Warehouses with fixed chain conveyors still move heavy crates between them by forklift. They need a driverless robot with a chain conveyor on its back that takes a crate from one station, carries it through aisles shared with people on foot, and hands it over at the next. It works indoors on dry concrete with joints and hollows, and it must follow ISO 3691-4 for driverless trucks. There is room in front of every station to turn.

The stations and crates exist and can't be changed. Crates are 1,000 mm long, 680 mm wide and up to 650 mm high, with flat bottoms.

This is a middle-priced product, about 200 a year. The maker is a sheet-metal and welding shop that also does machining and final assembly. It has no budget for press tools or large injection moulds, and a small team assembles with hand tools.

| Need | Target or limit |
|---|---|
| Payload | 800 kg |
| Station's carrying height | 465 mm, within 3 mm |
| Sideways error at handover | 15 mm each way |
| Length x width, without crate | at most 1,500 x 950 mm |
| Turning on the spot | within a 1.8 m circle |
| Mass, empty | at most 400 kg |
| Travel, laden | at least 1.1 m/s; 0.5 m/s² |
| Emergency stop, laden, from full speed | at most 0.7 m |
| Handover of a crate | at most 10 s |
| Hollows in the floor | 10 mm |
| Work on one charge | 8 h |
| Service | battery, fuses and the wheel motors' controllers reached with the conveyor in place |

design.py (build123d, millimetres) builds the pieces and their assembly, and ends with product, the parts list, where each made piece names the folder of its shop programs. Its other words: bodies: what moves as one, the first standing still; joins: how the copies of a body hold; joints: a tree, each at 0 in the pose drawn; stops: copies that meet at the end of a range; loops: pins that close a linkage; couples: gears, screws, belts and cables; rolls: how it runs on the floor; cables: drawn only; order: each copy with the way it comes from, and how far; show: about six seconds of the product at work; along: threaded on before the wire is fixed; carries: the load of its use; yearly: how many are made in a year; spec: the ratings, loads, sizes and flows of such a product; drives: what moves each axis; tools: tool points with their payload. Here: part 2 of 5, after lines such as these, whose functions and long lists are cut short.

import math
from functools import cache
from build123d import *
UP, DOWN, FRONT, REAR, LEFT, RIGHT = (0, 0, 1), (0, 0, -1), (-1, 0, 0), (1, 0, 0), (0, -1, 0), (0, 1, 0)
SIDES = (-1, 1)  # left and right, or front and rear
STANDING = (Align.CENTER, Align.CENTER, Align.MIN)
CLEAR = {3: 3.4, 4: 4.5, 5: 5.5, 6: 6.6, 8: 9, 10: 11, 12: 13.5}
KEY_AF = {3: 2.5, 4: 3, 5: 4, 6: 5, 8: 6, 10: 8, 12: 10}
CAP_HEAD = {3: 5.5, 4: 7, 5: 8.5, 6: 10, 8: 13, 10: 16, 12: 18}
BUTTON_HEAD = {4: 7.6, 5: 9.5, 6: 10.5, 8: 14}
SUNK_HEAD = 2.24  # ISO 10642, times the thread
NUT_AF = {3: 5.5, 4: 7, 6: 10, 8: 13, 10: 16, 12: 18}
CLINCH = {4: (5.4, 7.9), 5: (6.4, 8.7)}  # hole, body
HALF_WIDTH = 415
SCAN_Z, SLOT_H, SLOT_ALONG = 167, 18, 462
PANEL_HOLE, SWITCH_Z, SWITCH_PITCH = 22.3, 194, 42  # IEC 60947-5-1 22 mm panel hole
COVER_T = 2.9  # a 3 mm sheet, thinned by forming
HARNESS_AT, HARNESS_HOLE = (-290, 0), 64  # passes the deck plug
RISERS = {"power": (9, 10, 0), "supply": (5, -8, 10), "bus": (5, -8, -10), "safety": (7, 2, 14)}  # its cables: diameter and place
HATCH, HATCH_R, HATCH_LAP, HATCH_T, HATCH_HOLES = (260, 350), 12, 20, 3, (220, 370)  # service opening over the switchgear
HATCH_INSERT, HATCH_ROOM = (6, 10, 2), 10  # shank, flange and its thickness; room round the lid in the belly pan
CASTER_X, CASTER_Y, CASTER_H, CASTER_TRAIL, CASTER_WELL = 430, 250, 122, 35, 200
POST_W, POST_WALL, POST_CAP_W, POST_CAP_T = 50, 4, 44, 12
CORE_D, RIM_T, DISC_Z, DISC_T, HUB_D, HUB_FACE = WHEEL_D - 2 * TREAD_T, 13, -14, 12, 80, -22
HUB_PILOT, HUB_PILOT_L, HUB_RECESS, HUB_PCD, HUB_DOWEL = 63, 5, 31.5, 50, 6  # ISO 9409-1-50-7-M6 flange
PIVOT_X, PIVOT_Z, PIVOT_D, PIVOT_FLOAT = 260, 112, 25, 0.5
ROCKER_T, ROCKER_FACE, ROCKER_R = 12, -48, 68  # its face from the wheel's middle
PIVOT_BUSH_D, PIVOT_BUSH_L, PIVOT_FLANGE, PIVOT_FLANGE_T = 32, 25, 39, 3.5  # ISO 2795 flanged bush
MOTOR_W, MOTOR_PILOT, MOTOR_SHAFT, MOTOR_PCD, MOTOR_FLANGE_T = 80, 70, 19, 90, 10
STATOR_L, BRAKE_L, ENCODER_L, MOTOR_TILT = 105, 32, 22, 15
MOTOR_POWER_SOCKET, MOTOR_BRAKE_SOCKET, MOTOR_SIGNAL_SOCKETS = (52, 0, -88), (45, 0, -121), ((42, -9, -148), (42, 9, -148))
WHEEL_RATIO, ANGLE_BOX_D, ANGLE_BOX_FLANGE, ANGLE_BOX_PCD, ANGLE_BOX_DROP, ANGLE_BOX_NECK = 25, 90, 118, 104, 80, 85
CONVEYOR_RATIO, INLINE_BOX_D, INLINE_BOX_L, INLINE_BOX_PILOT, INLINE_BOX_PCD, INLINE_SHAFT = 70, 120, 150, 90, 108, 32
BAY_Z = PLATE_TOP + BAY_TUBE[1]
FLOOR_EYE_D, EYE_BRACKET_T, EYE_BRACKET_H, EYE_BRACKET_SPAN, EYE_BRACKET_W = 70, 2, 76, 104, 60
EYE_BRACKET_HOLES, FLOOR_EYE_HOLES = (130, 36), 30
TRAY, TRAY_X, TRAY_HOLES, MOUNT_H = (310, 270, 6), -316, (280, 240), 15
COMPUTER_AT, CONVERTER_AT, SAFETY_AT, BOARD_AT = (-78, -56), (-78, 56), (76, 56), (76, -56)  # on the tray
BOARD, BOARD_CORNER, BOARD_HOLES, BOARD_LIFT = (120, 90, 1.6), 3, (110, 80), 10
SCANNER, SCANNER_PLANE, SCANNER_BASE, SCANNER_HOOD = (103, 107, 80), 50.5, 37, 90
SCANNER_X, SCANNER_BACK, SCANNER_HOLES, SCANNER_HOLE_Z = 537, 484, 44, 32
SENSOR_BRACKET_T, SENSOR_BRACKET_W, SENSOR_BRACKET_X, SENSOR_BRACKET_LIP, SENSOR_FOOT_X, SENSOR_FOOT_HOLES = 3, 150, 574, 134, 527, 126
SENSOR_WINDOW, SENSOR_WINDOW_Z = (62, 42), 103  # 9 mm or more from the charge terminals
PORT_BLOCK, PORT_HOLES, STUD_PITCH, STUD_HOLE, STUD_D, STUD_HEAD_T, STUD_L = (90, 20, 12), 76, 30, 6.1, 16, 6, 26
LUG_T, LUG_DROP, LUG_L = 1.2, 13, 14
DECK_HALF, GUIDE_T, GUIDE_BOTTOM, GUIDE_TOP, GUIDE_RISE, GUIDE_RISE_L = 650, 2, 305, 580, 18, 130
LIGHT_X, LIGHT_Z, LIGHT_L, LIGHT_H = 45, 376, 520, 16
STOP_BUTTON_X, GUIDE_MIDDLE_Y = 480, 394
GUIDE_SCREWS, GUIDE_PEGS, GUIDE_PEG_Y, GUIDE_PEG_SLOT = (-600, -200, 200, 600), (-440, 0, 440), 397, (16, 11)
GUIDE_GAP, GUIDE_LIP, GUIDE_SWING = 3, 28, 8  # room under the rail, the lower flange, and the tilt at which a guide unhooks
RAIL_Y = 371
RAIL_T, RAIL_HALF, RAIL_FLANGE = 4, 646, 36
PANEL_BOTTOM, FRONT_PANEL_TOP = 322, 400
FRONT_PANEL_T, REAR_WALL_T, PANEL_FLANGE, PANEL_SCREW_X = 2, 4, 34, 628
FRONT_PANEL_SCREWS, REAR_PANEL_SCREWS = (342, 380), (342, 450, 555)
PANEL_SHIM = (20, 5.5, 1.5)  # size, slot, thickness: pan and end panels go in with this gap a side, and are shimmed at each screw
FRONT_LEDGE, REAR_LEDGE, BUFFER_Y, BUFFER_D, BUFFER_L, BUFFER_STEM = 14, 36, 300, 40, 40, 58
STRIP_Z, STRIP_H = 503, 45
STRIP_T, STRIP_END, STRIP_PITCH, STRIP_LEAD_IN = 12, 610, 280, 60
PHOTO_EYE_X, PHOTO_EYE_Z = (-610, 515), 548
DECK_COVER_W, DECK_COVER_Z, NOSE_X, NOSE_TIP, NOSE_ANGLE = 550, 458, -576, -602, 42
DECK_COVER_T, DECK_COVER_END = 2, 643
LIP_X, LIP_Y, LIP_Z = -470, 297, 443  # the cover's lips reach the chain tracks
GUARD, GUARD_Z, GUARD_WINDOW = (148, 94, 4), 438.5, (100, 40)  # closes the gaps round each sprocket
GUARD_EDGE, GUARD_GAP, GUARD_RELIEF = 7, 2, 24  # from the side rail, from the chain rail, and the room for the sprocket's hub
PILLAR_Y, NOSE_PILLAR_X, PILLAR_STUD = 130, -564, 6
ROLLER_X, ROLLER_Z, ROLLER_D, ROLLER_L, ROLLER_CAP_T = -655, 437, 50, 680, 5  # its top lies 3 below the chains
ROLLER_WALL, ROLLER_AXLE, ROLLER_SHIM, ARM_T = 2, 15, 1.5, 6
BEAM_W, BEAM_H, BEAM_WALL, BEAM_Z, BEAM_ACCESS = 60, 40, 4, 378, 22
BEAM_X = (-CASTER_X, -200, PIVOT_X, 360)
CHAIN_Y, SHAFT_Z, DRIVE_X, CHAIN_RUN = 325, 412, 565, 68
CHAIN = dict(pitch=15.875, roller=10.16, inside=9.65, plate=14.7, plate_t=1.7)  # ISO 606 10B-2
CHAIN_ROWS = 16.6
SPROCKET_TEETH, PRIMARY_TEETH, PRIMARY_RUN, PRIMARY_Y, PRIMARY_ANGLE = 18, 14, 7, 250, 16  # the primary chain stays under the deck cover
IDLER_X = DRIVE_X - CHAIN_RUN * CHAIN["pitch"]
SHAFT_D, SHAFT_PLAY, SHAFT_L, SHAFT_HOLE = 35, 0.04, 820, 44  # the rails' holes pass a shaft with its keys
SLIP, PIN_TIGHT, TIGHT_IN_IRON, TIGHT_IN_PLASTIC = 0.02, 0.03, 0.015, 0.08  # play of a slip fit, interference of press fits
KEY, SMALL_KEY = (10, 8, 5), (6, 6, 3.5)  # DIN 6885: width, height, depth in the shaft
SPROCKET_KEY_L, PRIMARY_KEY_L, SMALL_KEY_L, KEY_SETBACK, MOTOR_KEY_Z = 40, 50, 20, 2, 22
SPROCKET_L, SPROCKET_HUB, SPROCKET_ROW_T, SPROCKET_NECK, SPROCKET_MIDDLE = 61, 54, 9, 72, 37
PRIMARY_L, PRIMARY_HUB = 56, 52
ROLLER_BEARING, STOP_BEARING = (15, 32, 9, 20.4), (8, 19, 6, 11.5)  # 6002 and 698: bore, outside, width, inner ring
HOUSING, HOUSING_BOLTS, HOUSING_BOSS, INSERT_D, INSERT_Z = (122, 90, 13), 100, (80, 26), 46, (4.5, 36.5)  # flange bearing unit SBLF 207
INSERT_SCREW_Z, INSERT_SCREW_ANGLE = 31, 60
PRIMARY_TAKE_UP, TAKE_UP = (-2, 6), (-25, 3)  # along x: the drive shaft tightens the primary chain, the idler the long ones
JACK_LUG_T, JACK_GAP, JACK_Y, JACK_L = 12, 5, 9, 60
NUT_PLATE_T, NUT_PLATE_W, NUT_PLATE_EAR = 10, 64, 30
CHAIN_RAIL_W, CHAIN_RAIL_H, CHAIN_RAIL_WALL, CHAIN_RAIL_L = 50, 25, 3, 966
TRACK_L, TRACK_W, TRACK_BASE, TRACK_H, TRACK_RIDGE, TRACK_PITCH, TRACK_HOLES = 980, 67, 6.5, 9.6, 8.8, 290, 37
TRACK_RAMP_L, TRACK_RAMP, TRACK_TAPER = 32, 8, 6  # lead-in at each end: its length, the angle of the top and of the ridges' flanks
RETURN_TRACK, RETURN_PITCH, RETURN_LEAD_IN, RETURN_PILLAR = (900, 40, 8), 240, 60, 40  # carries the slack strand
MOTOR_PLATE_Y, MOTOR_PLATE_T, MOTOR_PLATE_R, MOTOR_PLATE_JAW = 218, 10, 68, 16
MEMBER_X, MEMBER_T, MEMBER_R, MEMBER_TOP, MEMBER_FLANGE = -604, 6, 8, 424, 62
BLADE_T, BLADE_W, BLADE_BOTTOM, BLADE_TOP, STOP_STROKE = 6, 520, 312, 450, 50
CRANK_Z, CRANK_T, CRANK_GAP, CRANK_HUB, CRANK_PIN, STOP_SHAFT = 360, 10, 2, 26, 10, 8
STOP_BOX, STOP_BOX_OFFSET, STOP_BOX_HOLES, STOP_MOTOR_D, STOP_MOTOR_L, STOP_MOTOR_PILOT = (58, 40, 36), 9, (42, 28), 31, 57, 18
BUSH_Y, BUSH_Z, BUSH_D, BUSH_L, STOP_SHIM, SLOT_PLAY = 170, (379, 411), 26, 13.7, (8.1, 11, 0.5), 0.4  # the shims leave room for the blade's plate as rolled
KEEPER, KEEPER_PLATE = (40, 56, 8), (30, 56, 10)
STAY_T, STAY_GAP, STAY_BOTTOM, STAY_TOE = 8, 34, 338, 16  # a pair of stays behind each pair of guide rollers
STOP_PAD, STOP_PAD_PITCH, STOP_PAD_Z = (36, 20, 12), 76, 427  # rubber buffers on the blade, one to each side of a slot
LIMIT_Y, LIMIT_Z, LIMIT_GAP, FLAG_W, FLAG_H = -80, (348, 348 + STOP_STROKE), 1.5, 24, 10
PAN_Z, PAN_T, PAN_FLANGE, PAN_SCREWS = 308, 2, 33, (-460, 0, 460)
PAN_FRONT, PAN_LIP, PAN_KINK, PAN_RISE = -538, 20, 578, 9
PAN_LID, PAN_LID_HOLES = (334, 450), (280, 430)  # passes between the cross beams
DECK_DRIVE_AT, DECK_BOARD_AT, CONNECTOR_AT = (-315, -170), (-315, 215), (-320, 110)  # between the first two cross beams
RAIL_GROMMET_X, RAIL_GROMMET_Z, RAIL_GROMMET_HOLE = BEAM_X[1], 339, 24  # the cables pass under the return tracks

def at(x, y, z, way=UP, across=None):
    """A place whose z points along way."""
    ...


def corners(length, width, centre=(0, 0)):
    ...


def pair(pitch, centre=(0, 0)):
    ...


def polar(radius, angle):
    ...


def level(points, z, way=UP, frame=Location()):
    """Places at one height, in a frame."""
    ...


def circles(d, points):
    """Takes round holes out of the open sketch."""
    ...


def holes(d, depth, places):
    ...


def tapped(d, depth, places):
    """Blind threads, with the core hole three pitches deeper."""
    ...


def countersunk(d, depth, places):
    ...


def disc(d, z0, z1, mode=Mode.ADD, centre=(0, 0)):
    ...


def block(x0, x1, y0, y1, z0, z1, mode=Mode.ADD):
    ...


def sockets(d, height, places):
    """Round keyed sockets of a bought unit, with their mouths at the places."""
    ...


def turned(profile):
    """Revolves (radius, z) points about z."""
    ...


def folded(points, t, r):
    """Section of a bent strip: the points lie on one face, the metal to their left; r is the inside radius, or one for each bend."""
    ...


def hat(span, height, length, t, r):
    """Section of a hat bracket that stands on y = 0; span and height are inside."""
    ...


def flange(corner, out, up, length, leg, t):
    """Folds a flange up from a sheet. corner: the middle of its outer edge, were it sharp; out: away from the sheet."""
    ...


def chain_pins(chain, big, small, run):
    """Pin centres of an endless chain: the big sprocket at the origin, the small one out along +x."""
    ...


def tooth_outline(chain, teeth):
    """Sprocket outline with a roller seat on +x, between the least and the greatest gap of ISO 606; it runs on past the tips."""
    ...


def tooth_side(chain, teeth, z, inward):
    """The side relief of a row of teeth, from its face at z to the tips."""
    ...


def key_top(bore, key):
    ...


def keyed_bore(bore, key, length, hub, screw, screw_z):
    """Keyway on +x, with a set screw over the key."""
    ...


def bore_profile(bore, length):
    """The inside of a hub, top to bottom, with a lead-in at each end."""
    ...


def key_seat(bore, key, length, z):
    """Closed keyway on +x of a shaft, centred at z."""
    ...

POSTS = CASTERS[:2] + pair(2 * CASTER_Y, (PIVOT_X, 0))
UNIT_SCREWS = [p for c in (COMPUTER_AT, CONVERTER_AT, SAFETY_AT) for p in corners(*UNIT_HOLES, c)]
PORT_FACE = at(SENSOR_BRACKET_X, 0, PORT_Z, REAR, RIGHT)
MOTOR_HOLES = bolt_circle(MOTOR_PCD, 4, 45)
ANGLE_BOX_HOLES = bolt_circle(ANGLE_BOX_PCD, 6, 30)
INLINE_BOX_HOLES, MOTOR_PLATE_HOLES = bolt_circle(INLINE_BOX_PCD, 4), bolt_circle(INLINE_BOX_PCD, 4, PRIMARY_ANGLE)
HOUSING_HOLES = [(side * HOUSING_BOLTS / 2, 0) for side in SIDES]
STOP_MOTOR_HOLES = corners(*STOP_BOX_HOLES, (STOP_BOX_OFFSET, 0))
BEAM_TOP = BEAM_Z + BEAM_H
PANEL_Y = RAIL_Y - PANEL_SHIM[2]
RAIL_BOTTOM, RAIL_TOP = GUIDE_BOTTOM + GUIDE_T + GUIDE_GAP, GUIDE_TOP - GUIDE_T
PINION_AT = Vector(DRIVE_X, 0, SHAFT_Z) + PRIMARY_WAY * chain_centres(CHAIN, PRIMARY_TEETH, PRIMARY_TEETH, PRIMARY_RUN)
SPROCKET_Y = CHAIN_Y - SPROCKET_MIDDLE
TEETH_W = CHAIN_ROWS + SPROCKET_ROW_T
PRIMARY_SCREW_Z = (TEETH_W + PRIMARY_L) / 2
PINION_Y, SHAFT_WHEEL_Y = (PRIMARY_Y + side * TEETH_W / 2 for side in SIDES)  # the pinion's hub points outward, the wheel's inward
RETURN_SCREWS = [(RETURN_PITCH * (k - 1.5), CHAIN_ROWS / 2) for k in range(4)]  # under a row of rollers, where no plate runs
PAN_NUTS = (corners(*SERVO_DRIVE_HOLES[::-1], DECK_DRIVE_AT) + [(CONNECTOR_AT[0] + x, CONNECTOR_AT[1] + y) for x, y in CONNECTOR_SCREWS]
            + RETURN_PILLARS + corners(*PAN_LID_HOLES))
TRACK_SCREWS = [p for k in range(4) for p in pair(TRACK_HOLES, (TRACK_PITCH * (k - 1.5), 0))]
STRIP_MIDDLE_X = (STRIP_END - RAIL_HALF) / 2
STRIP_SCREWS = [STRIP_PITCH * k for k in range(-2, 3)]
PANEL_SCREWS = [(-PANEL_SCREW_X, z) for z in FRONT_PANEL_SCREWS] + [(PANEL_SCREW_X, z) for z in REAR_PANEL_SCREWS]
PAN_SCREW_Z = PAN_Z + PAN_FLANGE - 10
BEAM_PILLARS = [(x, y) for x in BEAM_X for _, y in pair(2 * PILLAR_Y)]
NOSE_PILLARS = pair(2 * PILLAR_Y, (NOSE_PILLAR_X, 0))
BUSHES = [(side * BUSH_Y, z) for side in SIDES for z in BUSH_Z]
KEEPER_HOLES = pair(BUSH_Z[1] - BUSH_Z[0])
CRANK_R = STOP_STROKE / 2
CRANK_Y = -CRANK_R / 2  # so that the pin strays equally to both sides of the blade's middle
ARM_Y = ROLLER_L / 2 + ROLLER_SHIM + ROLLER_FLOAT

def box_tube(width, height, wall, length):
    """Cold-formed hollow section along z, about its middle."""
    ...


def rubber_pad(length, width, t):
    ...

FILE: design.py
# ---------------------------------------------------------------- mounts of the base's electrics

def make_camera_bracket():
    t = EYE_BRACKET_T
    with BuildPart() as bracket:
        extrude(Plane.XZ * hat(EYE_BRACKET_SPAN, EYE_BRACKET_H, EYE_BRACKET_HOLES[0] + 20, t, t), EYE_BRACKET_W / 2, both=True)
        holes(CLEAR[5], t, level(corners(*EYE_BRACKET_HOLES), t))
        holes(CLEAR[4], t, level(pair(FLOOR_EYE_HOLES), EYE_BRACKET_H + t))
        holes(16, t, [at(0, 0, EYE_BRACKET_H + t)])
    return bracket.part


def make_electronics_tray():
    with BuildPart() as tray:
        with BuildSketch():
            RectangleRounded(TRAY[0], TRAY[1], 12)
            circles(CLEAR[6], corners(*TRAY_HOLES))
            circles(4, UNIT_SCREWS)
            circles(3, corners(*BOARD_HOLES, BOARD_AT))
        extrude(amount=-TRAY[2])
    return tray.part


def make_io_board():
    with BuildPart() as board:
        with BuildSketch():
            RectangleRounded(BOARD[0], BOARD[1], BOARD_CORNER)
            circles(3.2, corners(*BOARD_HOLES))
        extrude(amount=BOARD[2])
    return board.part


def make_sensor_bracket():
    """The tall leg takes the scanner's back, the short one the camera or the charge block."""
    t, x, back = SENSOR_BRACKET_T, SENSOR_BRACKET_X, SCANNER_BACK - SENSOR_BRACKET_T
    outside = [(back, SCAN_Z + SCANNER_PLANE), (back, BAY_Z), (x, BAY_Z), (x, SENSOR_BRACKET_LIP)]
    with BuildPart() as bracket:
        extrude(Plane.XZ * folded(outside, t, t), SENSOR_BRACKET_W / 2, both=True)
        holes(CLEAR[5], t, level(pair(SENSOR_FOOT_HOLES, (SENSOR_FOOT_X, 0)), BAY_Z + t))
        holes(CLEAR[5], t, [at(back, y, SCAN_Z + SCANNER_HOLE_Z, FRONT) for _, y in pair(SCANNER_HOLES)])
        holes(CLEAR[4], t, level([(side * PORT_HOLES / 2, 0) for side in SIDES], 0, frame=PORT_FACE))
        with BuildSketch(Plane.YZ.offset(back)):
            with Locations((0, SENSOR_WINDOW_Z)):
                RectangleRounded(*SENSOR_WINDOW, 4)
        extrude(amount=x - back, mode=Mode.SUBTRACT)
    return bracket.part


def make_charge_block():
    length, width, t = PORT_BLOCK
    with BuildPart() as carrier:
        Box(length, width, t, align=STANDING)
        holes(STUD_HOLE, t, level([(side * STUD_PITCH / 2, 0) for side in SIDES], t))
        holes(4, t, level([(side * PORT_HOLES / 2, 0) for side in SIDES], t))
    return carrier.part


def stud_profile():
    """The M6 shank and the contact head, each from its face."""
    r = STUD_D / 2
    return [(2.3, -STUD_L), (3, 0.7 - STUD_L), (3, 0), (r, 0)], [(r - 1, STUD_HEAD_T), (r, STUD_HEAD_T - 1)]


def make_charge_stud():
    stem, head = stud_profile()
    with BuildPart() as stud:
        turned([(0, -STUD_L), *stem, *head[::-1], (0, STUD_HEAD_T)])
    return stud.part


# ---------------------------------------------------------------- deck frame

def side_outline(half, bottom, top, t):
    """Flat of a guide or rail between its bends; the lower edge rises toward both ends."""
    knee, rise = DECK_HALF - GUIDE_RISE_L, GUIDE_BOTTOM + GUIDE_RISE + (bottom - GUIDE_BOTTOM)
    right = [(knee - 6, bottom + 2 * t), (knee - 2, bottom + 2 * t), (knee - 2, bottom), (half, rise), (half, top - 2 * t)]
    return right[1:] + [(-x, z) for x, z in right[:0:-1]]


def side_rail(side):
    """Channel behind a guide, with its flanges turned outward."""
    face, out = Plane((0, side * RAIL_Y, 0), x_dir=REAR, z_dir=LEFT), (0, side, 0)
    with BuildPart() as rail:
        with BuildSketch(face):
            Polygon(*side_outline(RAIL_HALF, RAIL_BOTTOM, RAIL_TOP, RAIL_T), align=None)
            for x, (low, high) in ((DRIVE_X, PRIMARY_TAKE_UP), (IDLER_X, TAKE_UP)):
                for dz, width in ((-HOUSING_BOLTS / 2, CLEAR[10]), (0, SHAFT_HOLE), (HOUSING_BOLTS / 2, CLEAR[10])):
                    with Locations((x + (low + high) / 2, SHAFT_Z + dz)):
                        SlotCenterToCenter(high - low, width, mode=Mode.SUBTRACT)
            circles(CLEAR[5], PANEL_SCREWS + [(x, PAN_SCREW_Z) for x in PAN_SCREWS])
            circles(4, [(STRIP_MIDDLE_X + x, STRIP_Z) for x in STRIP_SCREWS])
            circles(12, [(x, PHOTO_EYE_Z) for x in PHOTO_EYE_X])
            circles(RAIL_GROMMET_HOLE, [(RAIL_GROMMET_X, RAIL_GROMMET_Z)])
        extrude(amount=RAIL_T, dir=out)
        flange((0, side * RAIL_Y, RAIL_TOP), UP, out, 2 * RAIL_HALF, RAIL_FLANGE, RAIL_T)
        flange((0, side * RAIL_Y, RAIL_BOTTOM), DOWN, out, 2 * (DECK_HALF - GUIDE_RISE_L - 6), RAIL_FLANGE, RAIL_T)
        block(side * STOP_BUTTON_X - 22, side * STOP_BUTTON_X + 22, side * RAIL_Y, side * HALF_WIDTH, RAIL_TOP - 10, RAIL_TOP, Mode.SUBTRACT)
        holes(4, RAIL_T, level([(x, side * GUIDE_MIDDLE_Y) for x in GUIDE_SCREWS], RAIL_TOP))
        holes(6, RAIL_T, level([(x, side * GUIDE_PEG_Y) for x in GUIDE_PEGS], RAIL_BOTTOM, DOWN))
    return rail.part


def make_left_rail():
    return side_rail(-1)


def make_right_rail():
    return side_rail(1)


def make_cross_beam():
    with BuildPart() as beam:
        add(box_tube(BEAM_W, BEAM_H, BEAM_WALL, 2 * RAIL_Y), rotation=(90, 0, 0))
        holes(BEAM_ACCESS, BEAM_WALL, level(pair(2 * CASTER_Y), BEAM_H / 2))
        holes(CLEAR[12], BEAM_WALL, level(pair(2 * CASTER_Y), -BEAM_H / 2, DOWN))
        holes(4, BEAM_WALL, level(pair(2 * PILLAR_Y), BEAM_H / 2))
    return beam.part


def make_chain_rail():
    with BuildPart() as rail:
        add(box_tube(CHAIN_RAIL_H, CHAIN_RAIL_W, CHAIN_RAIL_WALL, CHAIN_RAIL_L), rotation=(0, 90, 0))
        holes(3, CHAIN_RAIL_WALL, level(TRACK_SCREWS, CHAIN_RAIL_H / 2))
    return rail.part


def make_front_member():
    face = [at(MEMBER_X, y, z, FRONT) for y, z in BUSHES]
    with BuildPart() as member:
        extrude(Plane.XZ * folded([(MEMBER_X, MEMBER_TOP), (MEMBER_X, PANEL_BOTTOM), (MEMBER_X + MEMBER_FLANGE, PANEL_BOTTOM)], MEMBER_T, MEMBER_R), RAIL_Y, both=True)
        holes(CLEAR[8], MEMBER_T, face)
        holes(8, MEMBER_T, [at(MEMBER_X, LIMIT_Y, z, FRONT) for z in LIMIT_Z])
        holes(STOP_MOTOR_PILOT + 0.2, MEMBER_T, [at(MEMBER_X, CRANK_Y, CRANK_Z, FRONT)])
        countersunk(4, MEMBER_T, [at(MEMBER_X, CRANK_Y + u, CRANK_Z + v, FRONT) for u, v in STOP_MOTOR_HOLES])
        holes(4, MEMBER_T, level(NOSE_PILLARS, PANEL_BOTTOM + MEMBER_T))
    return member.part


def make_stop_stay():
    """Leads a blow on the load stop from the front member, under the idler shaft, into the first cross beam."""
    web, face, toe = MEMBER_X + MEMBER_T, BEAM_X[0] - BEAM_W / 2, BEAM_X[0] + BEAM_W / 2 - 1.5 * BEAM_WALL
    front, rear = (IDLER_X + x + side * SHAFT_HOLE / 2 for x, side in zip(TAKE_UP, SIDES))
    neck, top = SHAFT_Z - SHAFT_HOLE / 2, BEAM_TOP - 1.5 * BEAM_WALL
    with BuildPart() as stay:
        with BuildSketch() as outline:
            Polygon((web, STAY_BOTTOM), (face, STAY_BOTTOM), (toe, BEAM_Z - STAY_TOE), (toe, BEAM_Z), (face, BEAM_Z), (face, top),
                    (rear, top), (rear, neck), (front, neck), (front, MEMBER_TOP), (web, MEMBER_TOP), align=None)
            fillet(outline.vertices().filter_by_position(Axis.Y, neck - 1, neck + 1), 20)
        extrude(amount=STAY_T / 2, both=True)
    return stay.part


def make_roller_arm():
    """Drawn about the roller's axis."""
    root, top, heel = MEMBER_X - ROLLER_X, MEMBER_TOP - ROLLER_Z, FRONT_PANEL_TOP + 4 - ROLLER_Z
    with BuildPart() as arm:
        with BuildSketch() as outline:
            Polygon((-16, 16), (-16, -12), (22, heel), (36, -80), (root, -80), (root, top), (14, 16), align=None)
            fillet(outline.vertices().filter_by_position(Axis.X, -20, 20), 12)
            circles(CLEAR[8], [(0, 0)])
        extrude(amount=ARM_T / 2, both=True)
    return arm.part


def make_motor_plate():
    """Drawn about the gearbox's axis, from its outer face. Its jaws are welded round the rear cross beam."""
    face, low, high = BEAM_X[-1] + BEAM_W / 2 - PINION_AT.X, BEAM_Z - PINION_AT.Z, BEAM_TOP - PINION_AT.Z
    tip, jaw, r = face - BEAM_W + 1.5 * BEAM_WALL, MOTOR_PLATE_JAW, MOTOR_PLATE_R
    with BuildPart() as plate:
        with BuildSketch():
            Polygon((tip, low), (tip, low - jaw), (face, -r), (0, -r), (0, r), (face, r), (tip, high + jaw), (tip, high), (face, high), (face, low), align=None)
            Circle(r)
            circles(INLINE_BOX_PILOT + SLIP, [(0, 0)])
            circles(CLEAR[8], MOTOR_PLATE_HOLES)
        extrude(amount=MOTOR_PLATE_T)
    return plate.part


def make_jack_lug():
    with BuildPart() as lug:
        with BuildSketch() as outline:
            Rectangle(30, 22, align=(Align.CENTER, Align.MIN))
            fillet(outline.vertices().group_by(Axis.Y)[-1], 6)
            circles(8, [(0, JACK_Y)])
        extrude(amount=JACK_LUG_T)
    return lug.part


# ---------------------------------------------------------------- conveyor

def make_nut_plate():
    """Slides inside the rail with a bearing unit and takes both its screws; the shaft runs through it, so it can't drop."""
    with BuildPart() as plate:
        with BuildSketch():
            RectangleRounded(2 * (GUARD_Z - SHAFT_Z), NUT_PLATE_W, 4)
            SlotCenterToCenter(HOUSING_BOLTS, NUT_PLATE_EAR)
            circles(SHAFT_HOLE, [(0, 0)])
            circles(10, HOUSING_HOLES)
        extrude(amount=NUT_PLATE_T)
    return plate.part


def shaft_keys(driven):
    """Length and middle of each key along a conveyor shaft."""
    keys = [(SPROCKET_KEY_L, side * (SPROCKET_Y + KEY_SETBACK + SPROCKET_KEY_L / 2)) for side in SIDES]
    return keys + [(PRIMARY_KEY_L, SHAFT_WHEEL_Y - PRIMARY_L / 2)] * driven


def conveyor_shaft(driven):
    with BuildPart() as shaft:
        Cylinder((SHAFT_D - SHAFT_PLAY) / 2, SHAFT_L)
        chamfer(shaft.edges().filter_by(GeomType.CIRCLE), 0.3)
        for length, z in shaft_keys(driven):
            key_seat(SHAFT_D, KEY, length, z)
    return shaft.part


def make_drive_shaft():
    return conveyor_shaft(driven=True)


def make_idler_shaft():
    return conveyor_shaft(driven=False)


def sprocket_rows(middle=SPROCKET_MIDDLE):
    return [(z - SPROCKET_ROW_T / 2, z + SPROCKET_ROW_T / 2) for _, z in pair(CHAIN_ROWS, (0, middle))]


def sprocket_profile():
    """Both hubs of the duplex sprocket, each from its face out to the tips, and the two sides of the groove between the rows."""
    (z0, z1), (z2, z3) = sprocket_rows()
    hub, side = SPROCKET_HUB / 2, lambda z, inward: tooth_side(CHAIN, SPROCKET_TEETH, z, inward)
    return ([(hub - 1, 0), (hub, 1), (hub, z0), *side(z0, 1)], [(hub - 1, SPROCKET_L), (hub, SPROCKET_L - 1), (hub, z3), *side(z3, -1)], side(z1, -1), side(z2, 1))


def make_chain_sprocket():
    (z0, z1), (z2, _) = sprocket_rows()
    hub, collar, near, far = sprocket_profile()
    with BuildPart() as sprocket:
        turned([*hub, *near[::-1], (SPROCKET_NECK / 2, z1), (SPROCKET_NECK / 2, z2), *far, *collar[::-1], *bore_profile(SHAFT_D, SPROCKET_L)])
        extrude(tooth_outline(CHAIN, SPROCKET_TEETH), SPROCKET_L, dir=UP, mode=Mode.INTERSECT)
        keyed_bore(SHAFT_D, KEY, SPROCKET_L, SPROCKET_HUB, 6, z0 / 2)
    return sprocket.part


def primary_profile():
    """From the hub's face to the tips, from the teeth's face to the tips, and the two sides of the groove between the rows."""
    (_, z1), (z2, z3) = sprocket_rows(TEETH_W / 2)
    hub, side = PRIMARY_HUB / 2, lambda z, inward: tooth_side(CHAIN, PRIMARY_TEETH, z, inward)
    return [(hub - 1, PRIMARY_L), (hub, PRIMARY_L - 1), (hub, z3), *side(z3, -1)], side(0, 1), side(z1, -1), side(z2, 1)


def primary_sprocket(bore):
    """Duplex, with induction-hardened teeth."""
    (_, z1), (z2, _) = sprocket_rows(TEETH_W / 2)
    hub, face, near, far = primary_profile()
    with BuildPart() as sprocket:
        turned([*face, *near[::-1], (PRIMARY_HUB / 2, z1), (PRIMARY_HUB / 2, z2), *far, *hub[::-1], *bore_profile(bore, PRIMARY_L)])
        extrude(tooth_outline(CHAIN, PRIMARY_TEETH), PRIMARY_L, dir=UP, mode=Mode.INTERSECT)
        keyed_bore(bore, KEY, PRIMARY_L, PRIMARY_HUB, 6, PRIMARY_SCREW_Z)
    return sprocket.part


def make_shaft_wheel():
    return primary_sprocket(SHAFT_D)


def make_motor_pinion():
    return primary_sprocket(INLINE_SHAFT)


def track_section():
    """About the chain's middle; the wide side covers the gap to the side rail."""
    ridge = lambda y: [(y + TRACK_RIDGE / 2, TRACK_BASE), (y + TRACK_RIDGE / 2, TRACK_H), (y - TRACK_RIDGE / 2, TRACK_H), (y - TRACK_RIDGE / 2, TRACK_BASE)]
    inner, outer = -CHAIN_RAIL_W / 2, TRACK_W - CHAIN_RAIL_W / 2
    return [(inner, 0), (outer, 0), (outer, TRACK_BASE), *ridge(CHAIN_ROWS / 2), *ridge(-CHAIN_ROWS / 2), (inner, TRACK_BASE)]


def ridge_flanks():
    """At the track's +x end, each flank of the ridges: the side that it faces, where its taper starts, and where it would meet the end."""
    end, taper = TRACK_L / 2, TRACK_RAMP_L * math.tan(math.radians(TRACK_TAPER))
    return [(side, (end - TRACK_RAMP_L, y + side * TRACK_RIDGE / 2), (end, y + side * (TRACK_RIDGE / 2 - taper))) for _, y in pair(CHAIN_ROWS) for side in SIDES]


def make_chain_track():
    """Both ends are ramped and their ridges pointed, so that the rollers climb on and the links find their way."""
    half, low = TRACK_L / 2, TRACK_H - TRACK_RAMP_L * math.tan(math.radians(TRACK_RAMP))
    with BuildPart() as track:
        with BuildSketch(Plane.YZ):
            Polygon(*track_section(), align=None)
        extrude(amount=half, both=True)
        with BuildSketch(Plane.XZ):
            Polygon((half - TRACK_RAMP_L, TRACK_H), (half, low), (half, TRACK_H), align=None)
            mirror(about=Plane.YZ)
        extrude(amount=TRACK_W, both=True, mode=Mode.SUBTRACT)
        with BuildSketch(Plane.XY.offset(TRACK_BASE)):
            for side, root, tip in ridge_flanks():
                Polygon(*[root, tip, (half, root[1])][::side], align=None)
            mirror(about=Plane.YZ)
        extrude(amount=TRACK_H, dir=UP, mode=Mode.SUBTRACT)
        countersunk(3, TRACK_BASE, level(TRACK_SCREWS, TRACK_BASE))
    return track.part


def make_return_track():
    """Both ends are bevelled, since the chain runs both ways."""
    length, width, t = RETURN_TRACK
    top = length / 2 - t * math.tan(math.radians(RETURN_LEAD_IN))
    with BuildPart() as track:
        with BuildSketch(Plane.XZ):
            Polygon((-length / 2, 0), (length / 2, 0), (top, t), (-top, t), align=None)
        extrude(amount=width / 2, both=True)
        countersunk(4, t, level(RETURN_SCREWS, t))
    return track.part


def make_guide_strip():
    """Lies along x with its back on z = 0; the front end is bevelled to lead the load in."""
    half = (STRIP_END + RAIL_HALF) / 2
    with BuildPart() as strip:
        with BuildSketch(Plane.XZ):
            Polygon((-half, 0), (half, 0), (half, STRIP_T), (STRIP_T * math.tan(math.radians(STRIP_LEAD_IN)) - half, STRIP_T), align=None)
        extrude(amount=STRIP_H / 2, both=True)
        countersunk(4, STRIP_T, level([(x, 0) for x in STRIP_SCREWS], STRIP_T))
    return strip.part


def make_roller_tube():
    half = ROLLER_L / 2 - ROLLER_CAP_T
    with BuildPart() as tube:
        disc(ROLLER_D, -half, half)
        disc(ROLLER_D - 2 * ROLLER_WALL, -half, half, Mode.SUBTRACT)
    return tube.part


def roller_cap_profile():
    """z = 0 is the roller's end; the knurled plug is pressed into the tube, and a 6002 into the seat."""
    r, plug, seat, depth = ROLLER_D / 2, (ROLLER_D + TIGHT_IN_PLASTIC) / 2 - ROLLER_WALL, (ROLLER_BEARING[1] - TIGHT_IN_PLASTIC) / 2, ROLLER_BEARING[2]
    outside = [(plug - 1, -22), (plug, -20), (plug, -ROLLER_CAP_T), (r, -ROLLER_CAP_T), (r, -1), (r - 1, 0)]
    return outside, [(seat + 0.5, 0), (seat, -0.5), (seat, -depth), (12.5, -depth), (12.5, -22)]


def make_roller_cap():
    outside, inside = roller_cap_profile()
    with BuildPart() as cap:
        turned(outside + inside)
    return cap.part


def make_roller_axle():
    with BuildPart() as axle:
        disc(ROLLER_AXLE, -ARM_Y, ARM_Y)
        tapped(8, 16, [at(0, 0, ARM_Y), at(0, 0, -ARM_Y, DOWN)])
    return axle.part


# ---------------------------------------------------------------- load stop

def make_stop_blade():
    """Drawn lowered, from the crank's height; x runs across the robot. The long slots run on four ball bearings."""
    top, bottom, flag = BLADE_TOP - CRANK_Z, BLADE_BOTTOM - CRANK_Z, LIMIT_Z[0] - CRANK_Z
    low, high = BUSH_Z[0] - STOP_STROKE - CRANK_Z, BUSH_Z[1] - CRANK_Z
    with BuildPart() as blade:
        with BuildSketch():
            with Locations((0, (top + bottom) / 2)):
                RectangleRounded(BLADE_W, top - bottom, 8)
            with Locations(*[(side * BUSH_Y, (low + high) / 2) for side in SIDES]):
                SlotCenterToCenter(high - low, STOP_BEARING[1] + SLOT_PLAY, rotation=90, mode=Mode.SUBTRACT)
            with Locations((0, -CRANK_R)):
                SlotCenterToCenter(CRANK_R + 4, CRANK_PIN + SLOT_PLAY, mode=Mode.SUBTRACT)
            with Locations((LIMIT_Y, flag + FLAG_H / 2)):  # a bar between two openings faces a sensor only at each end of the stroke
                RectangleRounded(FLAG_W, STOP_STROKE + FLAG_H, 4, align=(Align.CENTER, Align.MIN), mode=Mode.SUBTRACT)
            with Locations((LIMIT_Y, flag - FLAG_H / 2)):
                RectangleRounded(FLAG_W, STOP_STROKE, 4, align=(Align.CENTER, Align.MAX), mode=Mode.SUBTRACT)
        extrude(amount=BLADE_T)
    return blade.part

def make_stop_crank():
    with BuildPart() as crank:
        with BuildSketch():
            SlotCenterPoint((CRANK_R / 2, 0), (CRANK_R, 0), CRANK_HUB)
            circles(STOP_SHAFT + SLIP, [(0, 0)])
            circles(CRANK_PIN - PIN_TIGHT, [(CRANK_R, 0)])
        extrude(amount=CRANK_T)
        holes(4, CRANK_HUB / 2, [at(0, CRANK_HUB / 2, CRANK_T / 2, RIGHT)])
    return crank.part


def make_stop_bush():
    """Stands a guide roller off the front member; its face backs the blade."""
    with BuildPart() as bush:
        disc(BUSH_D, 0, BUSH_L)
        disc(STOP_BEARING[0] + 0.2, 0, BUSH_L, Mode.SUBTRACT)
    return bush.part


def make_blade_keeper():
    with BuildPart() as keeper:
        with BuildSketch():
            RectangleRounded(KEEPER[0], KEEPER[1], 6)
            circles(CLEAR[8], KEEPER_HOLES)
        extrude(amount=KEEPER[2])
    return keeper.part


def make_keeper_plate():
    """Takes a keeper's two screws behind the front member, and spreads their pull to the stays on each side."""
    with BuildPart() as plate:
        with BuildSketch():
            RectangleRounded(KEEPER_PLATE[0], KEEPER_PLATE[1], 3)
            circles(8, KEEPER_HOLES)
        extrude(amount=KEEPER_PLATE[2])
    return plate.part


def make_stop_pad():
    return rubber_pad(*STOP_PAD)


# ---------------------------------------------------------------- skin of the deck

def side_guide(side):
    """Hangs on the rail's top flange by four screws; the slots in its lower flange hook over three screw heads under the rail."""
    t, y, inward = GUIDE_T, side * HALF_WIDTH, (0, -side, 0)
    depth, end_low, end_high = HALF_WIDTH - RAIL_Y, GUIDE_BOTTOM + GUIDE_RISE + 1, GUIDE_TOP - 2 * t - 1
    with BuildPart() as guide:
        with BuildSketch(Plane((0, y, 0), x_dir=REAR, z_dir=LEFT)):
            Polygon(*side_outline(DECK_HALF - 2 * t, GUIDE_BOTTOM, GUIDE_TOP, t), align=None)
            with Locations((LIGHT_X, LIGHT_Z)):
                SlotOverall(LIGHT_L, LIGHT_H, mode=Mode.SUBTRACT)
        extrude(amount=t, dir=inward)
        flange((0, y, GUIDE_TOP), UP, inward, 2 * (DECK_HALF - 2 * t), depth, t)
        flange((0, y, GUIDE_BOTTOM), DOWN, inward, 2 * (DECK_HALF - GUIDE_RISE_L - 6), GUIDE_LIP, t)
        for end in SIDES:
            flange((end * DECK_HALF, y, (end_low + end_high) / 2), (end, 0, 0), inward, end_high - end_low, depth, t)
        holes(PANEL_HOLE, t, [at(side * STOP_BUTTON_X, side * GUIDE_MIDDLE_Y, GUIDE_TOP)])
        holes(CLEAR[4], t, level([(x, side * GUIDE_MIDDLE_Y) for x in GUIDE_SCREWS], GUIDE_TOP))
        with BuildSketch(Plane.XY.offset(GUIDE_BOTTOM)):
            with Locations(*[(x, side * GUIDE_PEG_Y) for x in GUIDE_PEGS]):
                SlotOverall(*GUIDE_PEG_SLOT)
        extrude(amount=t, mode=Mode.SUBTRACT)
    return guide.part


def make_left_guide():
    return side_guide(-1)


def make_right_guide():
    return side_guide(1)


def end_panel(end, t, top, ledge, screws):
    """Pan between the rails at one end of the deck."""
    x, inward = end * DECK_HALF, (-end, 0, 0)
    with BuildPart() as panel:
        block(x, x - end * t, 2 * t - PANEL_Y, PANEL_Y - 2 * t, PANEL_BOTTOM, top - 2 * t)
        flange((x, 0, top), UP, inward, 2 * (PANEL_Y - 2 * t), ledge, t)
        for side in SIDES:
            flange((x, side * PANEL_Y, (PANEL_BOTTOM + top - 2 * t - 1) / 2), (0, side, 0), inward, top - 2 * t - 1 - PANEL_BOTTOM, PANEL_FLANGE, t)
            holes(CLINCH[5][0], t, [at(end * PANEL_SCREW_X, side * PANEL_Y, z, (0, side, 0)) for z in screws])
        if end > 0:
            holes(CLEAR[8], t, [at(x, y, STRIP_Z, REAR) for _, y in pair(2 * BUFFER_Y)])
    return panel.part


def make_front_panel():
    return end_panel(-1, FRONT_PANEL_T, FRONT_PANEL_TOP, FRONT_LEDGE, FRONT_PANEL_SCREWS)


def make_rear_wall():
    return end_panel(1, REAR_WALL_T, GUIDE_TOP, REAR_LEDGE, REAR_PANEL_SCREWS)


def make_buffer_stem():
    """Stands a buffer off the rear wall, so that the load's home is near the middle of the robot."""
    with BuildPart() as stem:
        disc(BUFFER_D, 0, BUFFER_STEM)
        disc(CLEAR[8], 0, BUFFER_STEM, Mode.SUBTRACT)
    return stem.part


def make_nip_guard():
    """Lies round the top of a sprocket, welded on its nut plate's shoulders; y = 0 is the side rail's face, and the fork on +x passes the chain rail."""
    length, width, t = GUARD
    with BuildPart() as guard:
        with BuildSketch():
            with Locations((0, -GUARD_EDGE)):
                RectangleRounded(length, width - GUARD_EDGE, 4, align=(Align.CENTER, Align.MAX))
            with Locations((0, CHAIN_Y - RAIL_Y)):
                RectangleRounded(*GUARD_WINDOW, 2, mode=Mode.SUBTRACT)
            with Locations((0, SPROCKET_Y + SPROCKET_L / 2 - RAIL_Y)):
                RectangleRounded(GUARD_RELIEF, SPROCKET_L + 2 * GUARD_GAP, 2, mode=Mode.SUBTRACT)
            with Locations((GUARD_WINDOW[0] / 2 - 2 * GUARD_GAP, CHAIN_Y - RAIL_Y)):
                RectangleRounded(length, CHAIN_RAIL_W + 2 * GUARD_GAP, 2, align=(Align.MIN, Align.CENTER), mode=Mode.SUBTRACT)
            Rectangle(NUT_PLATE_EAR + SLOT_PLAY, 2 * NUT_PLATE_T, mode=Mode.SUBTRACT)
        extrude(amount=t / 2, both=True)
    return guard.part


def make_deck_cover():
    t, top, inside = DECK_COVER_T, DECK_COVER_Z + DECK_COVER_T, DECK_COVER_W / 2 - DECK_COVER_T
    tip = (NOSE_TIP, DECK_COVER_Z - (NOSE_X - NOSE_TIP) * math.tan(math.radians(NOSE_ANGLE)))
    start, half = NOSE_X + 12, [(inside, DECK_COVER_Z), (inside, LIP_Z), (LIP_Y, LIP_Z)]
    with BuildPart() as cover:
        extrude(Plane.XZ * folded([tip, (NOSE_X, DECK_COVER_Z), (start, DECK_COVER_Z)], t, 3 * t), inside - t, both=True)
        extrude(Plane.YZ.offset(start) * folded([(-y, z) for y, z in half[::-1]] + half, t, t), DECK_COVER_END - start, dir=REAR)
        block(start, LIP_X, -LIP_Y, LIP_Y, LIP_Z, LIP_Z + 3 * t, Mode.SUBTRACT)
        holes(CLEAR[4], t, level(NOSE_PILLARS + BEAM_PILLARS, top))
    return cover.part


def make_belly_pan():
    """Floor of the deck, from the front member to the rear wall, open over the base's hatch."""
    t, top, end = PAN_T, PAN_Z + PAN_T, DECK_HALF - GUIDE_RISE_L - 6
    tail = (RAIL_HALF, PAN_Z + (RAIL_HALF - PAN_KINK) * math.tan(math.radians(PAN_RISE)))
    with BuildPart() as pan:
        extrude(Plane.XZ * folded([(PAN_FRONT, PAN_Z + PAN_LIP), (PAN_FRONT, PAN_Z), (PAN_KINK, PAN_Z), tail], t, t), PANEL_Y - 2 * t, both=True)
        for side in SIDES:
            for x0, x1 in ((-end, RAIL_GROMMET_X - RAIL_GROMMET_HOLE), (RAIL_GROMMET_X + RAIL_GROMMET_HOLE, end)):
                flange(((x0 + x1) / 2, side * PANEL_Y, PAN_Z), (0, side, 0), UP, x1 - x0, PAN_FLANGE, t)
        with BuildSketch(Plane.XY.offset(top)):
            with Locations(*POSTS):
                RectangleRounded(POST_W + 6, POST_W + 6, 6)
            RectangleRounded(*[size + 2 * (HATCH_LAP + HATCH_ROOM) for size in HATCH], HATCH_R + HATCH_ROOM)
        extrude(amount=-t, mode=Mode.SUBTRACT)
        holes(CLINCH[5][0], t, [at(x, side * PANEL_Y, PAN_SCREW_Z, (0, side, 0)) for side in SIDES for x in PAN_SCREWS])
        holes(CLINCH[4][0], t, level(PAN_NUTS, top))
        holes(4.2, t, level(corners(*BOARD_HOLES, DECK_BOARD_AT), top))
        holes(HARNESS_HOLE, t, level([HARNESS_AT], top))
    return pan.part


def make_pan_lid():
    """Closes the pan's opening, so that nothing reaches the chains from below; it is lifted out by its lip."""
    length, width = PAN_LID
    with BuildPart() as lid:
        extrude(Plane.XZ * folded([(-length / 2, 0), (length / 2, 0), (length / 2, PAN_LIP)], PAN_T, PAN_T), width / 2, both=True)
        holes(CLEAR[4], PAN_T, level(corners(*PAN_LID_HOLES), PAN_T))
    return lid.part


# ---------------------------------------------------------------- standard parts

def hexagon(across, z0, z1, mode=Mode.ADD):
    with BuildSketch(Plane.XY.offset(z0)) as outline:
        RegularPolygon(across / 2, 6, major_radius=False)
    extrude(outline.sketch, z1 - z0, mode=mode)


def shank(d, length):
    tip = min(0.12 * d, 0.6)
    return [(0, -length), (d / 2 - tip, -length), (d / 2, tip - length)]


@cache
def make_cap_screw(d, length):
    r = CAP_HEAD[d] / 2
    with BuildPart() as screw:
        turned([*shank(d, length), (d / 2, 0), (r, 0), (r, 0.9 * d), (r - 0.1 * d, d), (0, d)])
        hexagon(KEY_AF[d], 0.45 * d, d, Mode.SUBTRACT)
    return screw.part


@cache
def make_button_screw(d, length):
    r, high = BUTTON_HEAD[d] / 2, 0.55 * d
    with BuildPart() as screw:
        turned([*shank(d, length), (d / 2, 0), (r, 0), (r, 0.15 * high), (0.85 * r, 0.5 * high), (0.5 * r, high), (0, high)])
        hexagon(KEY_AF[d] - (1 if d > 4 else 0.5), 0.3 * high, high, Mode.SUBTRACT)
    return screw.part


@cache
def make_sunk_screw(d, length):
    r = SUNK_HEAD * d / 2
    with BuildPart() as screw:
        turned([*shank(d, length), (d / 2, d / 2 - r), (r, 0), (0, 0)])
        hexagon(KEY_AF[d] - (1 if d > 4 else 0.5), -0.44 * d, 0, Mode.SUBTRACT)
    return screw.part


@cache
def make_set_screw(d, length):
    with BuildPart() as screw:
        turned([*shank(d, length), (d / 2, 0), (0, 0)])
        hexagon(d / 2, -0.52 * d, 0, Mode.SUBTRACT)
    return screw.part


@cache
def make_nut(d, height, across=None):
    with BuildPart() as nut:
        hexagon(across or NUT_AF[d], 0, height)
        disc(d, 0, height, Mode.SUBTRACT)
    return nut.part


@cache
def make_ring(bore, outside, t):
    """A washer, a shim or a press-in standoff."""
    with BuildPart() as ring:
        disc(outside, 0, t)
        disc(bore, 0, t, Mode.SUBTRACT)
    return ring.part


def make_slotted_shim():
    """Open toward +x."""
    size, slot, t = PANEL_SHIM
    with BuildPart() as shim:
        with BuildSketch():
            RectangleRounded(size, size, 2)
            SlotCenterPoint((size / 2, 0), (0, 0), slot, mode=Mode.SUBTRACT)
        extrude(amount=t)
    return shim.part


@cache
def make_clinch_nut(d):
    with BuildPart() as nut:
        disc(CLINCH[d][0], -0.9, 0)
        disc(CLINCH[d][1], 0, 2)
        disc(d, -0.9, 2, Mode.SUBTRACT)
    return nut.part


def make_flanged_insert():
    """z = 0 bears on the underside of the sheet, so that the screw draws it tighter."""
    d, rim, t = HATCH_INSERT
    with BuildPart() as insert:
        disc(rim, -t, 0)
        disc(d, 0, COVER_T)
        disc(4, -t, COVER_T, Mode.SUBTRACT)
    return insert.part


@cache
def make_pillar(d, length, stud):
    """Hexagon spacer with a stud below and a tapped hole above."""
    with BuildPart() as pillar:
        hexagon(NUT_AF[d], 0, length)
        disc(d, -stud, 0)
        disc(d, length - min(length - 2, 2.5 * d), length, Mode.SUBTRACT)
    return pillar.part


@cache
def make_key(key, length):
    with BuildPart() as bar:
        with BuildSketch(Plane.YZ):
            SlotOverall(length, key[0], rotation=90)
        extrude(amount=key[1])
    return bar.part


def make_dowel(d, length):
    with BuildPart() as pin:
        disc(d, 0, length)
        chamfer(pin.edges().filter_by(GeomType.CIRCLE), 0.6)
    return pin.part


@cache
def make_inner_ring(bearing):
    return make_ring(bearing[0], bearing[3], bearing[2])


@cache
def make_outer_ring(bearing):
    _, outside, width, inner = bearing
    with BuildPart() as ring:
        turned([(inner / 2 + 0.1, 0.3), (outside / 2 - 3, 0.3), (outside / 2 - 3, 0), (outside / 2, 0),
                (outside / 2, width), (outside / 2 - 3, width), (outside / 2 - 3, width - 0.3), (inner / 2 + 0.1, width - 0.3)])
    return ring.part


def make_pivot_bush():
    """z = 0 bears on the hub's end."""
    with BuildPart() as bush:
        disc(PIVOT_FLANGE, 0, PIVOT_FLANGE_T)
        disc(PIVOT_BUSH_D, PIVOT_FLANGE_T - PIVOT_BUSH_L, 0)
        disc(PIVOT_D + 0.05, -PIVOT_BUSH_L, PIVOT_BUSH_L, Mode.SUBTRACT)
    return bush.part


def insert_profile(play=0):
    """Outside of a flange bearing's inner ring, with its row of balls."""
    r, (low, high) = INSERT_D / 2 + play, INSERT_Z
    return [(r, low - play), (r, 8 - play), (r + 6, 8 - play), (r + 6, 18 + play), (r, 18 + play), (r, high)]


def make_bearing_housing():
    """With its outer ring, which swivels in it; z = 0 bears on the rail."""
    length, width, t = HOUSING
    with BuildPart() as housing:
        with BuildSketch():
            Circle(width / 2)
            ear, lean = (length - HOUSING_BOLTS) / 2, math.degrees(math.acos((width + HOUSING_BOLTS - length) / HOUSING_BOLTS))
            with Locations(*HOUSING_HOLES):
                Circle(ear)
            quarter = [Vector(polar(ear, lean)) + Vector(HOUSING_BOLTS / 2, 0), Vector(polar(width / 2, lean))]
            half = [(p.X, p.Y) for p in quarter] + [(-p.X, p.Y) for p in quarter[::-1]]
            Polygon(*half, *[(-x, -y) for x, y in half], align=None)
            circles(CLEAR[10], HOUSING_HOLES)
        extrude(amount=t)
        disc(HOUSING_BOSS[0], t, HOUSING_BOSS[1])
        with BuildSketch(Plane.XZ):
            Polygon((0, 0), (INSERT_D / 2 + 0.05, 0), *insert_profile(0.05)[1:], (0, INSERT_Z[1]), align=None)
        revolve(axis=Axis.Z, mode=Mode.SUBTRACT)
    return housing.part


def insert_screws(radius):
    return [at(*polar(radius, side * INSERT_SCREW_ANGLE), INSERT_SCREW_Z, polar(1, side * INSERT_SCREW_ANGLE)) for side in SIDES]


def make_bearing_insert():
    with BuildPart() as ring:
        turned([*insert_profile(), (SHAFT_D / 2, INSERT_Z[1]), (SHAFT_D / 2, INSERT_Z[0])])
        holes(6, INSERT_D / 2, insert_screws(INSERT_D / 2))
    return ring.part


def make_ring_lug():
    """Cranked, with its barrel along z."""
    with BuildPart() as lug:
        with BuildSketch():
            Circle(6)
            Rectangle(6, LUG_DROP, align=(Align.CENTER, Align.MIN))
            circles(6.4, [(0, 0)])
        extrude(amount=LUG_T)
        disc(7, 0, LUG_L, centre=(0, LUG_DROP))
    return lug.part


def roller_chain(chain, pins, rows):
    """Endless chain with straight side plates; rows are the middles of its lanes across z."""
    half, t, high = chain["inside"] / 2, chain["plate_t"], chain["plate"]
    edge = rows[-1] + half
    walls = [(-edge - t, -edge), (edge, edge + t)] + [(a + half, b - half) for a, b in zip(rows, rows[1:])]
    with BuildSketch() as path:
        Polygon(*[p for a, p, b in zip(pins[-1:] + pins, pins, pins[1:] + pins) if (p - a).cross(b - p).length > 1e-3], align=None)
    with BuildSketch() as plates:
        add(offset(path.sketch, high / 2, mode=Mode.PRIVATE))
        add(offset(path.sketch, -high / 2, mode=Mode.PRIVATE), mode=Mode.SUBTRACT)
    with BuildSketch() as links:
        with Locations(*[Location((a + b) / 2, math.degrees(math.atan2(b.Y - a.Y, b.X - a.X))) for a, b in zip(pins[::2], pins[1::2])]):
            SlotCenterToCenter(chain["pitch"], high - 1)
    with BuildPart() as loop:
        for z0, z1 in walls:
            extrude(Plane.XY.offset(z0) * plates.sketch, z1 - z0, dir=UP)
        with Locations(*pins):
            Cylinder(chain["roller"] / 2, 2 * edge)
        for side in SIDES:
            extrude(Plane.XY.offset(side * (edge + t)) * links.sketch, t, dir=(0, 0, side))
    return loop.part


def make_conveyor_chain():
    return roller_chain(CHAIN, chain_pins(CHAIN, SPROCKET_TEETH, SPROCKET_TEETH, CHAIN_RUN), (-CHAIN_ROWS / 2, CHAIN_ROWS / 2))


def make_primary_chain():
    return roller_chain(CHAIN, chain_pins(CHAIN, PRIMARY_TEETH, PRIMARY_TEETH, PRIMARY_RUN), (-CHAIN_ROWS / 2, CHAIN_ROWS / 2))


@cache
def make_grommet(hole, t):
    r, lip = hole / 2, 2
    with BuildPart() as grommet:
        turned([(r - lip, -lip), (r + lip, -lip / 2), (r + lip, 0), (r, 0), (r, t), (r + lip, t), (r + lip, t + lip / 2), (r - lip, t + lip)])
    return grommet.part


def make_split_grommet():
    """Closed round the harness and pushed into the belly pan once the deck plug has passed."""
    with BuildPart() as grommet:
        add(make_grommet(HARNESS_HOLE, PAN_T))
        Cylinder(HARNESS_HOLE / 2, PAN_T, align=STANDING)
        for d, x, y in RISERS.values():
            holes(d, PAN_T, [at(x, y, PAN_T)])  # a slit runs from the rim to each hole
    return grommet.part


@cache
def make_rubber_mount(d, height, thread, stud=0):
    """Bonded rubber cylinder with a tapped insert on top, and perhaps a stud below."""
    with BuildPart() as mount:
        disc(d, 0, height)
        if stud:
            disc(thread, -stud, 0)
        disc(thread, height - thread - 2, height, Mode.SUBTRACT)
    return mount.part


# ---------------------------------------------------------------- bought drives

def square_flange(z0, z1, cut=5):
    with BuildSketch(Plane.XY.offset(z0)) as outline:
        Rectangle(MOTOR_W, MOTOR_W)
        chamfer(outline.vertices(), cut)
    return outline.sketch, z1 - z0


def make_motor_stator():
    """Housing, windings and bearings; the flange face is z = 0."""
    with BuildPart() as stator:
        extrude(*square_flange(-MOTOR_FLANGE_T, 0, 3))
        extrude(*square_flange(-STATOR_L, -MOTOR_FLANGE_T, 25))
        disc(MOTOR_PILOT, 0, 3)
        sockets(18, 14, [at(*MOTOR_POWER_SOCKET, REAR)])
        disc(20.1, -STATOR_L, 3, Mode.SUBTRACT)
        disc(45, 12 - STATOR_L, -18, Mode.SUBTRACT)
        holes(CLEAR[6], MOTOR_FLANGE_T, level(MOTOR_HOLES, 0))
    return stator.part


def make_motor_rotor():
    tail = 10 - STATOR_L - BRAKE_L - ENCODER_L
    with BuildPart() as rotor:
        turned([(0, tail), (6, tail), (6, 2 - STATOR_L), (10, 2 - STATOR_L), (10, 12.05 - STATOR_L), (22, 12.05 - STATOR_L), (22, -18.05), (10, -18.05),
                (10, 3), (MOTOR_SHAFT / 2, 3), (MOTOR_SHAFT / 2, 34), (MOTOR_SHAFT / 2 - 1, 35), (0, 35)])
        key_seat(MOTOR_SHAFT, SMALL_KEY, SMALL_KEY_L, MOTOR_KEY_Z)
    return rotor.part


def make_motor_brake():
    with BuildPart() as brake:
        disc(74, -STATOR_L - BRAKE_L, -STATOR_L)
        sockets(11, 12, [at(*MOTOR_BRAKE_SOCKET, REAR)])
        disc(12.1, -STATOR_L - BRAKE_L, -STATOR_L, Mode.SUBTRACT)
    return brake.part


def make_motor_encoder():
    face = -STATOR_L - BRAKE_L
    with BuildPart() as encoder:
        disc(64, face - ENCODER_L, face)
        chamfer(encoder.edges().sort_by(Axis.Z)[0], 2)
        sockets(13, 16, [at(*p, REAR) for p in MOTOR_SIGNAL_SOCKETS])
        disc(12.1, face - ENCODER_L + 8, face, Mode.SUBTRACT)
    return encoder.part


ANGLE_BOX_INPUT = at(ANGLE_BOX_NECK, 0, -ANGLE_BOX_DROP, FRONT, UP)  # the motor's face on each gearbox
INLINE_BOX_INPUT = at(0, 0, -INLINE_BOX_L)


def input_profile(length, play=0):
    """Keyed hub, bearing collar and pinion of a gearbox's input, from the motor's face."""
    return [(19 + play, 5 - play), (19 + play, 38 + play), (13 + play, 38 + play), (13 + play, length + play), (0, length + play)]


def motor_seat(frame, length):
    """Hollows a gearbox for its input, and gives it the motor's pilot and threads."""
    with BuildPart() as room:
        turned([(0, 0), (MOTOR_PILOT / 2 + 0.02, 0), (MOTOR_PILOT / 2 + 0.02, 3.5), (14, 3.5), (14, 4.95), *input_profile(length, 0.05)])
    add(frame * room.part, mode=Mode.SUBTRACT)
    holes(6, 14, level(MOTOR_HOLES, 0, DOWN, frame))


def gearbox_input(length):
    with BuildPart() as shaft:
        turned([(0, 36), (MOTOR_SHAFT / 2, 36), (MOTOR_SHAFT / 2, 5), *input_profile(length)])
        block(0, key_top(MOTOR_SHAFT, SMALL_KEY) + 0.3, -SMALL_KEY[0] / 2, SMALL_KEY[0] / 2, 5, 36, Mode.SUBTRACT)
    return shaft.part


def angle_output_profile(play=0):
    """Flange, bearing collar, planet carrier and crown wheel of a wheel gearbox."""
    low = 14 - ANGLE_BOX_DROP
    return [(0, low - play), (30 + play, low - play), (30 + play, -30 - play), (38 + play, -30 - play), (38 + play, -14 + play),
            (HUB_PILOT / 2 + play, -14 + play), (HUB_PILOT / 2 + play, HUB_FACE - ROCKER_FACE)]


def make_angle_gearbox():
    """Right-angle planetary gearbox; z = 0 bears on the rocker arm, the motor lies along +x."""
    neck, depth = square_flange(0, ANGLE_BOX_NECK, 3)
    with BuildPart() as case:
        disc(ANGLE_BOX_D, -ANGLE_BOX_DROP - MOTOR_W / 2 - 2, ROCKER_T)
        chamfer(case.edges().filter_by(GeomType.CIRCLE), 1)
        disc(ANGLE_BOX_FLANGE, -10, 0)
        extrude(ANGLE_BOX_INPUT * neck, depth)
        holes(6, 10, level(ANGLE_BOX_HOLES, 0))
        motor_seat(ANGLE_BOX_INPUT, 70)
        with BuildSketch(Plane.XZ):
            Polygon(*angle_output_profile(0.05), (0, HUB_FACE - ROCKER_FACE), align=None)
        revolve(axis=Axis.Z, mode=Mode.SUBTRACT)
    return case.part


def make_angle_gearbox_input():
    return gearbox_input(70)
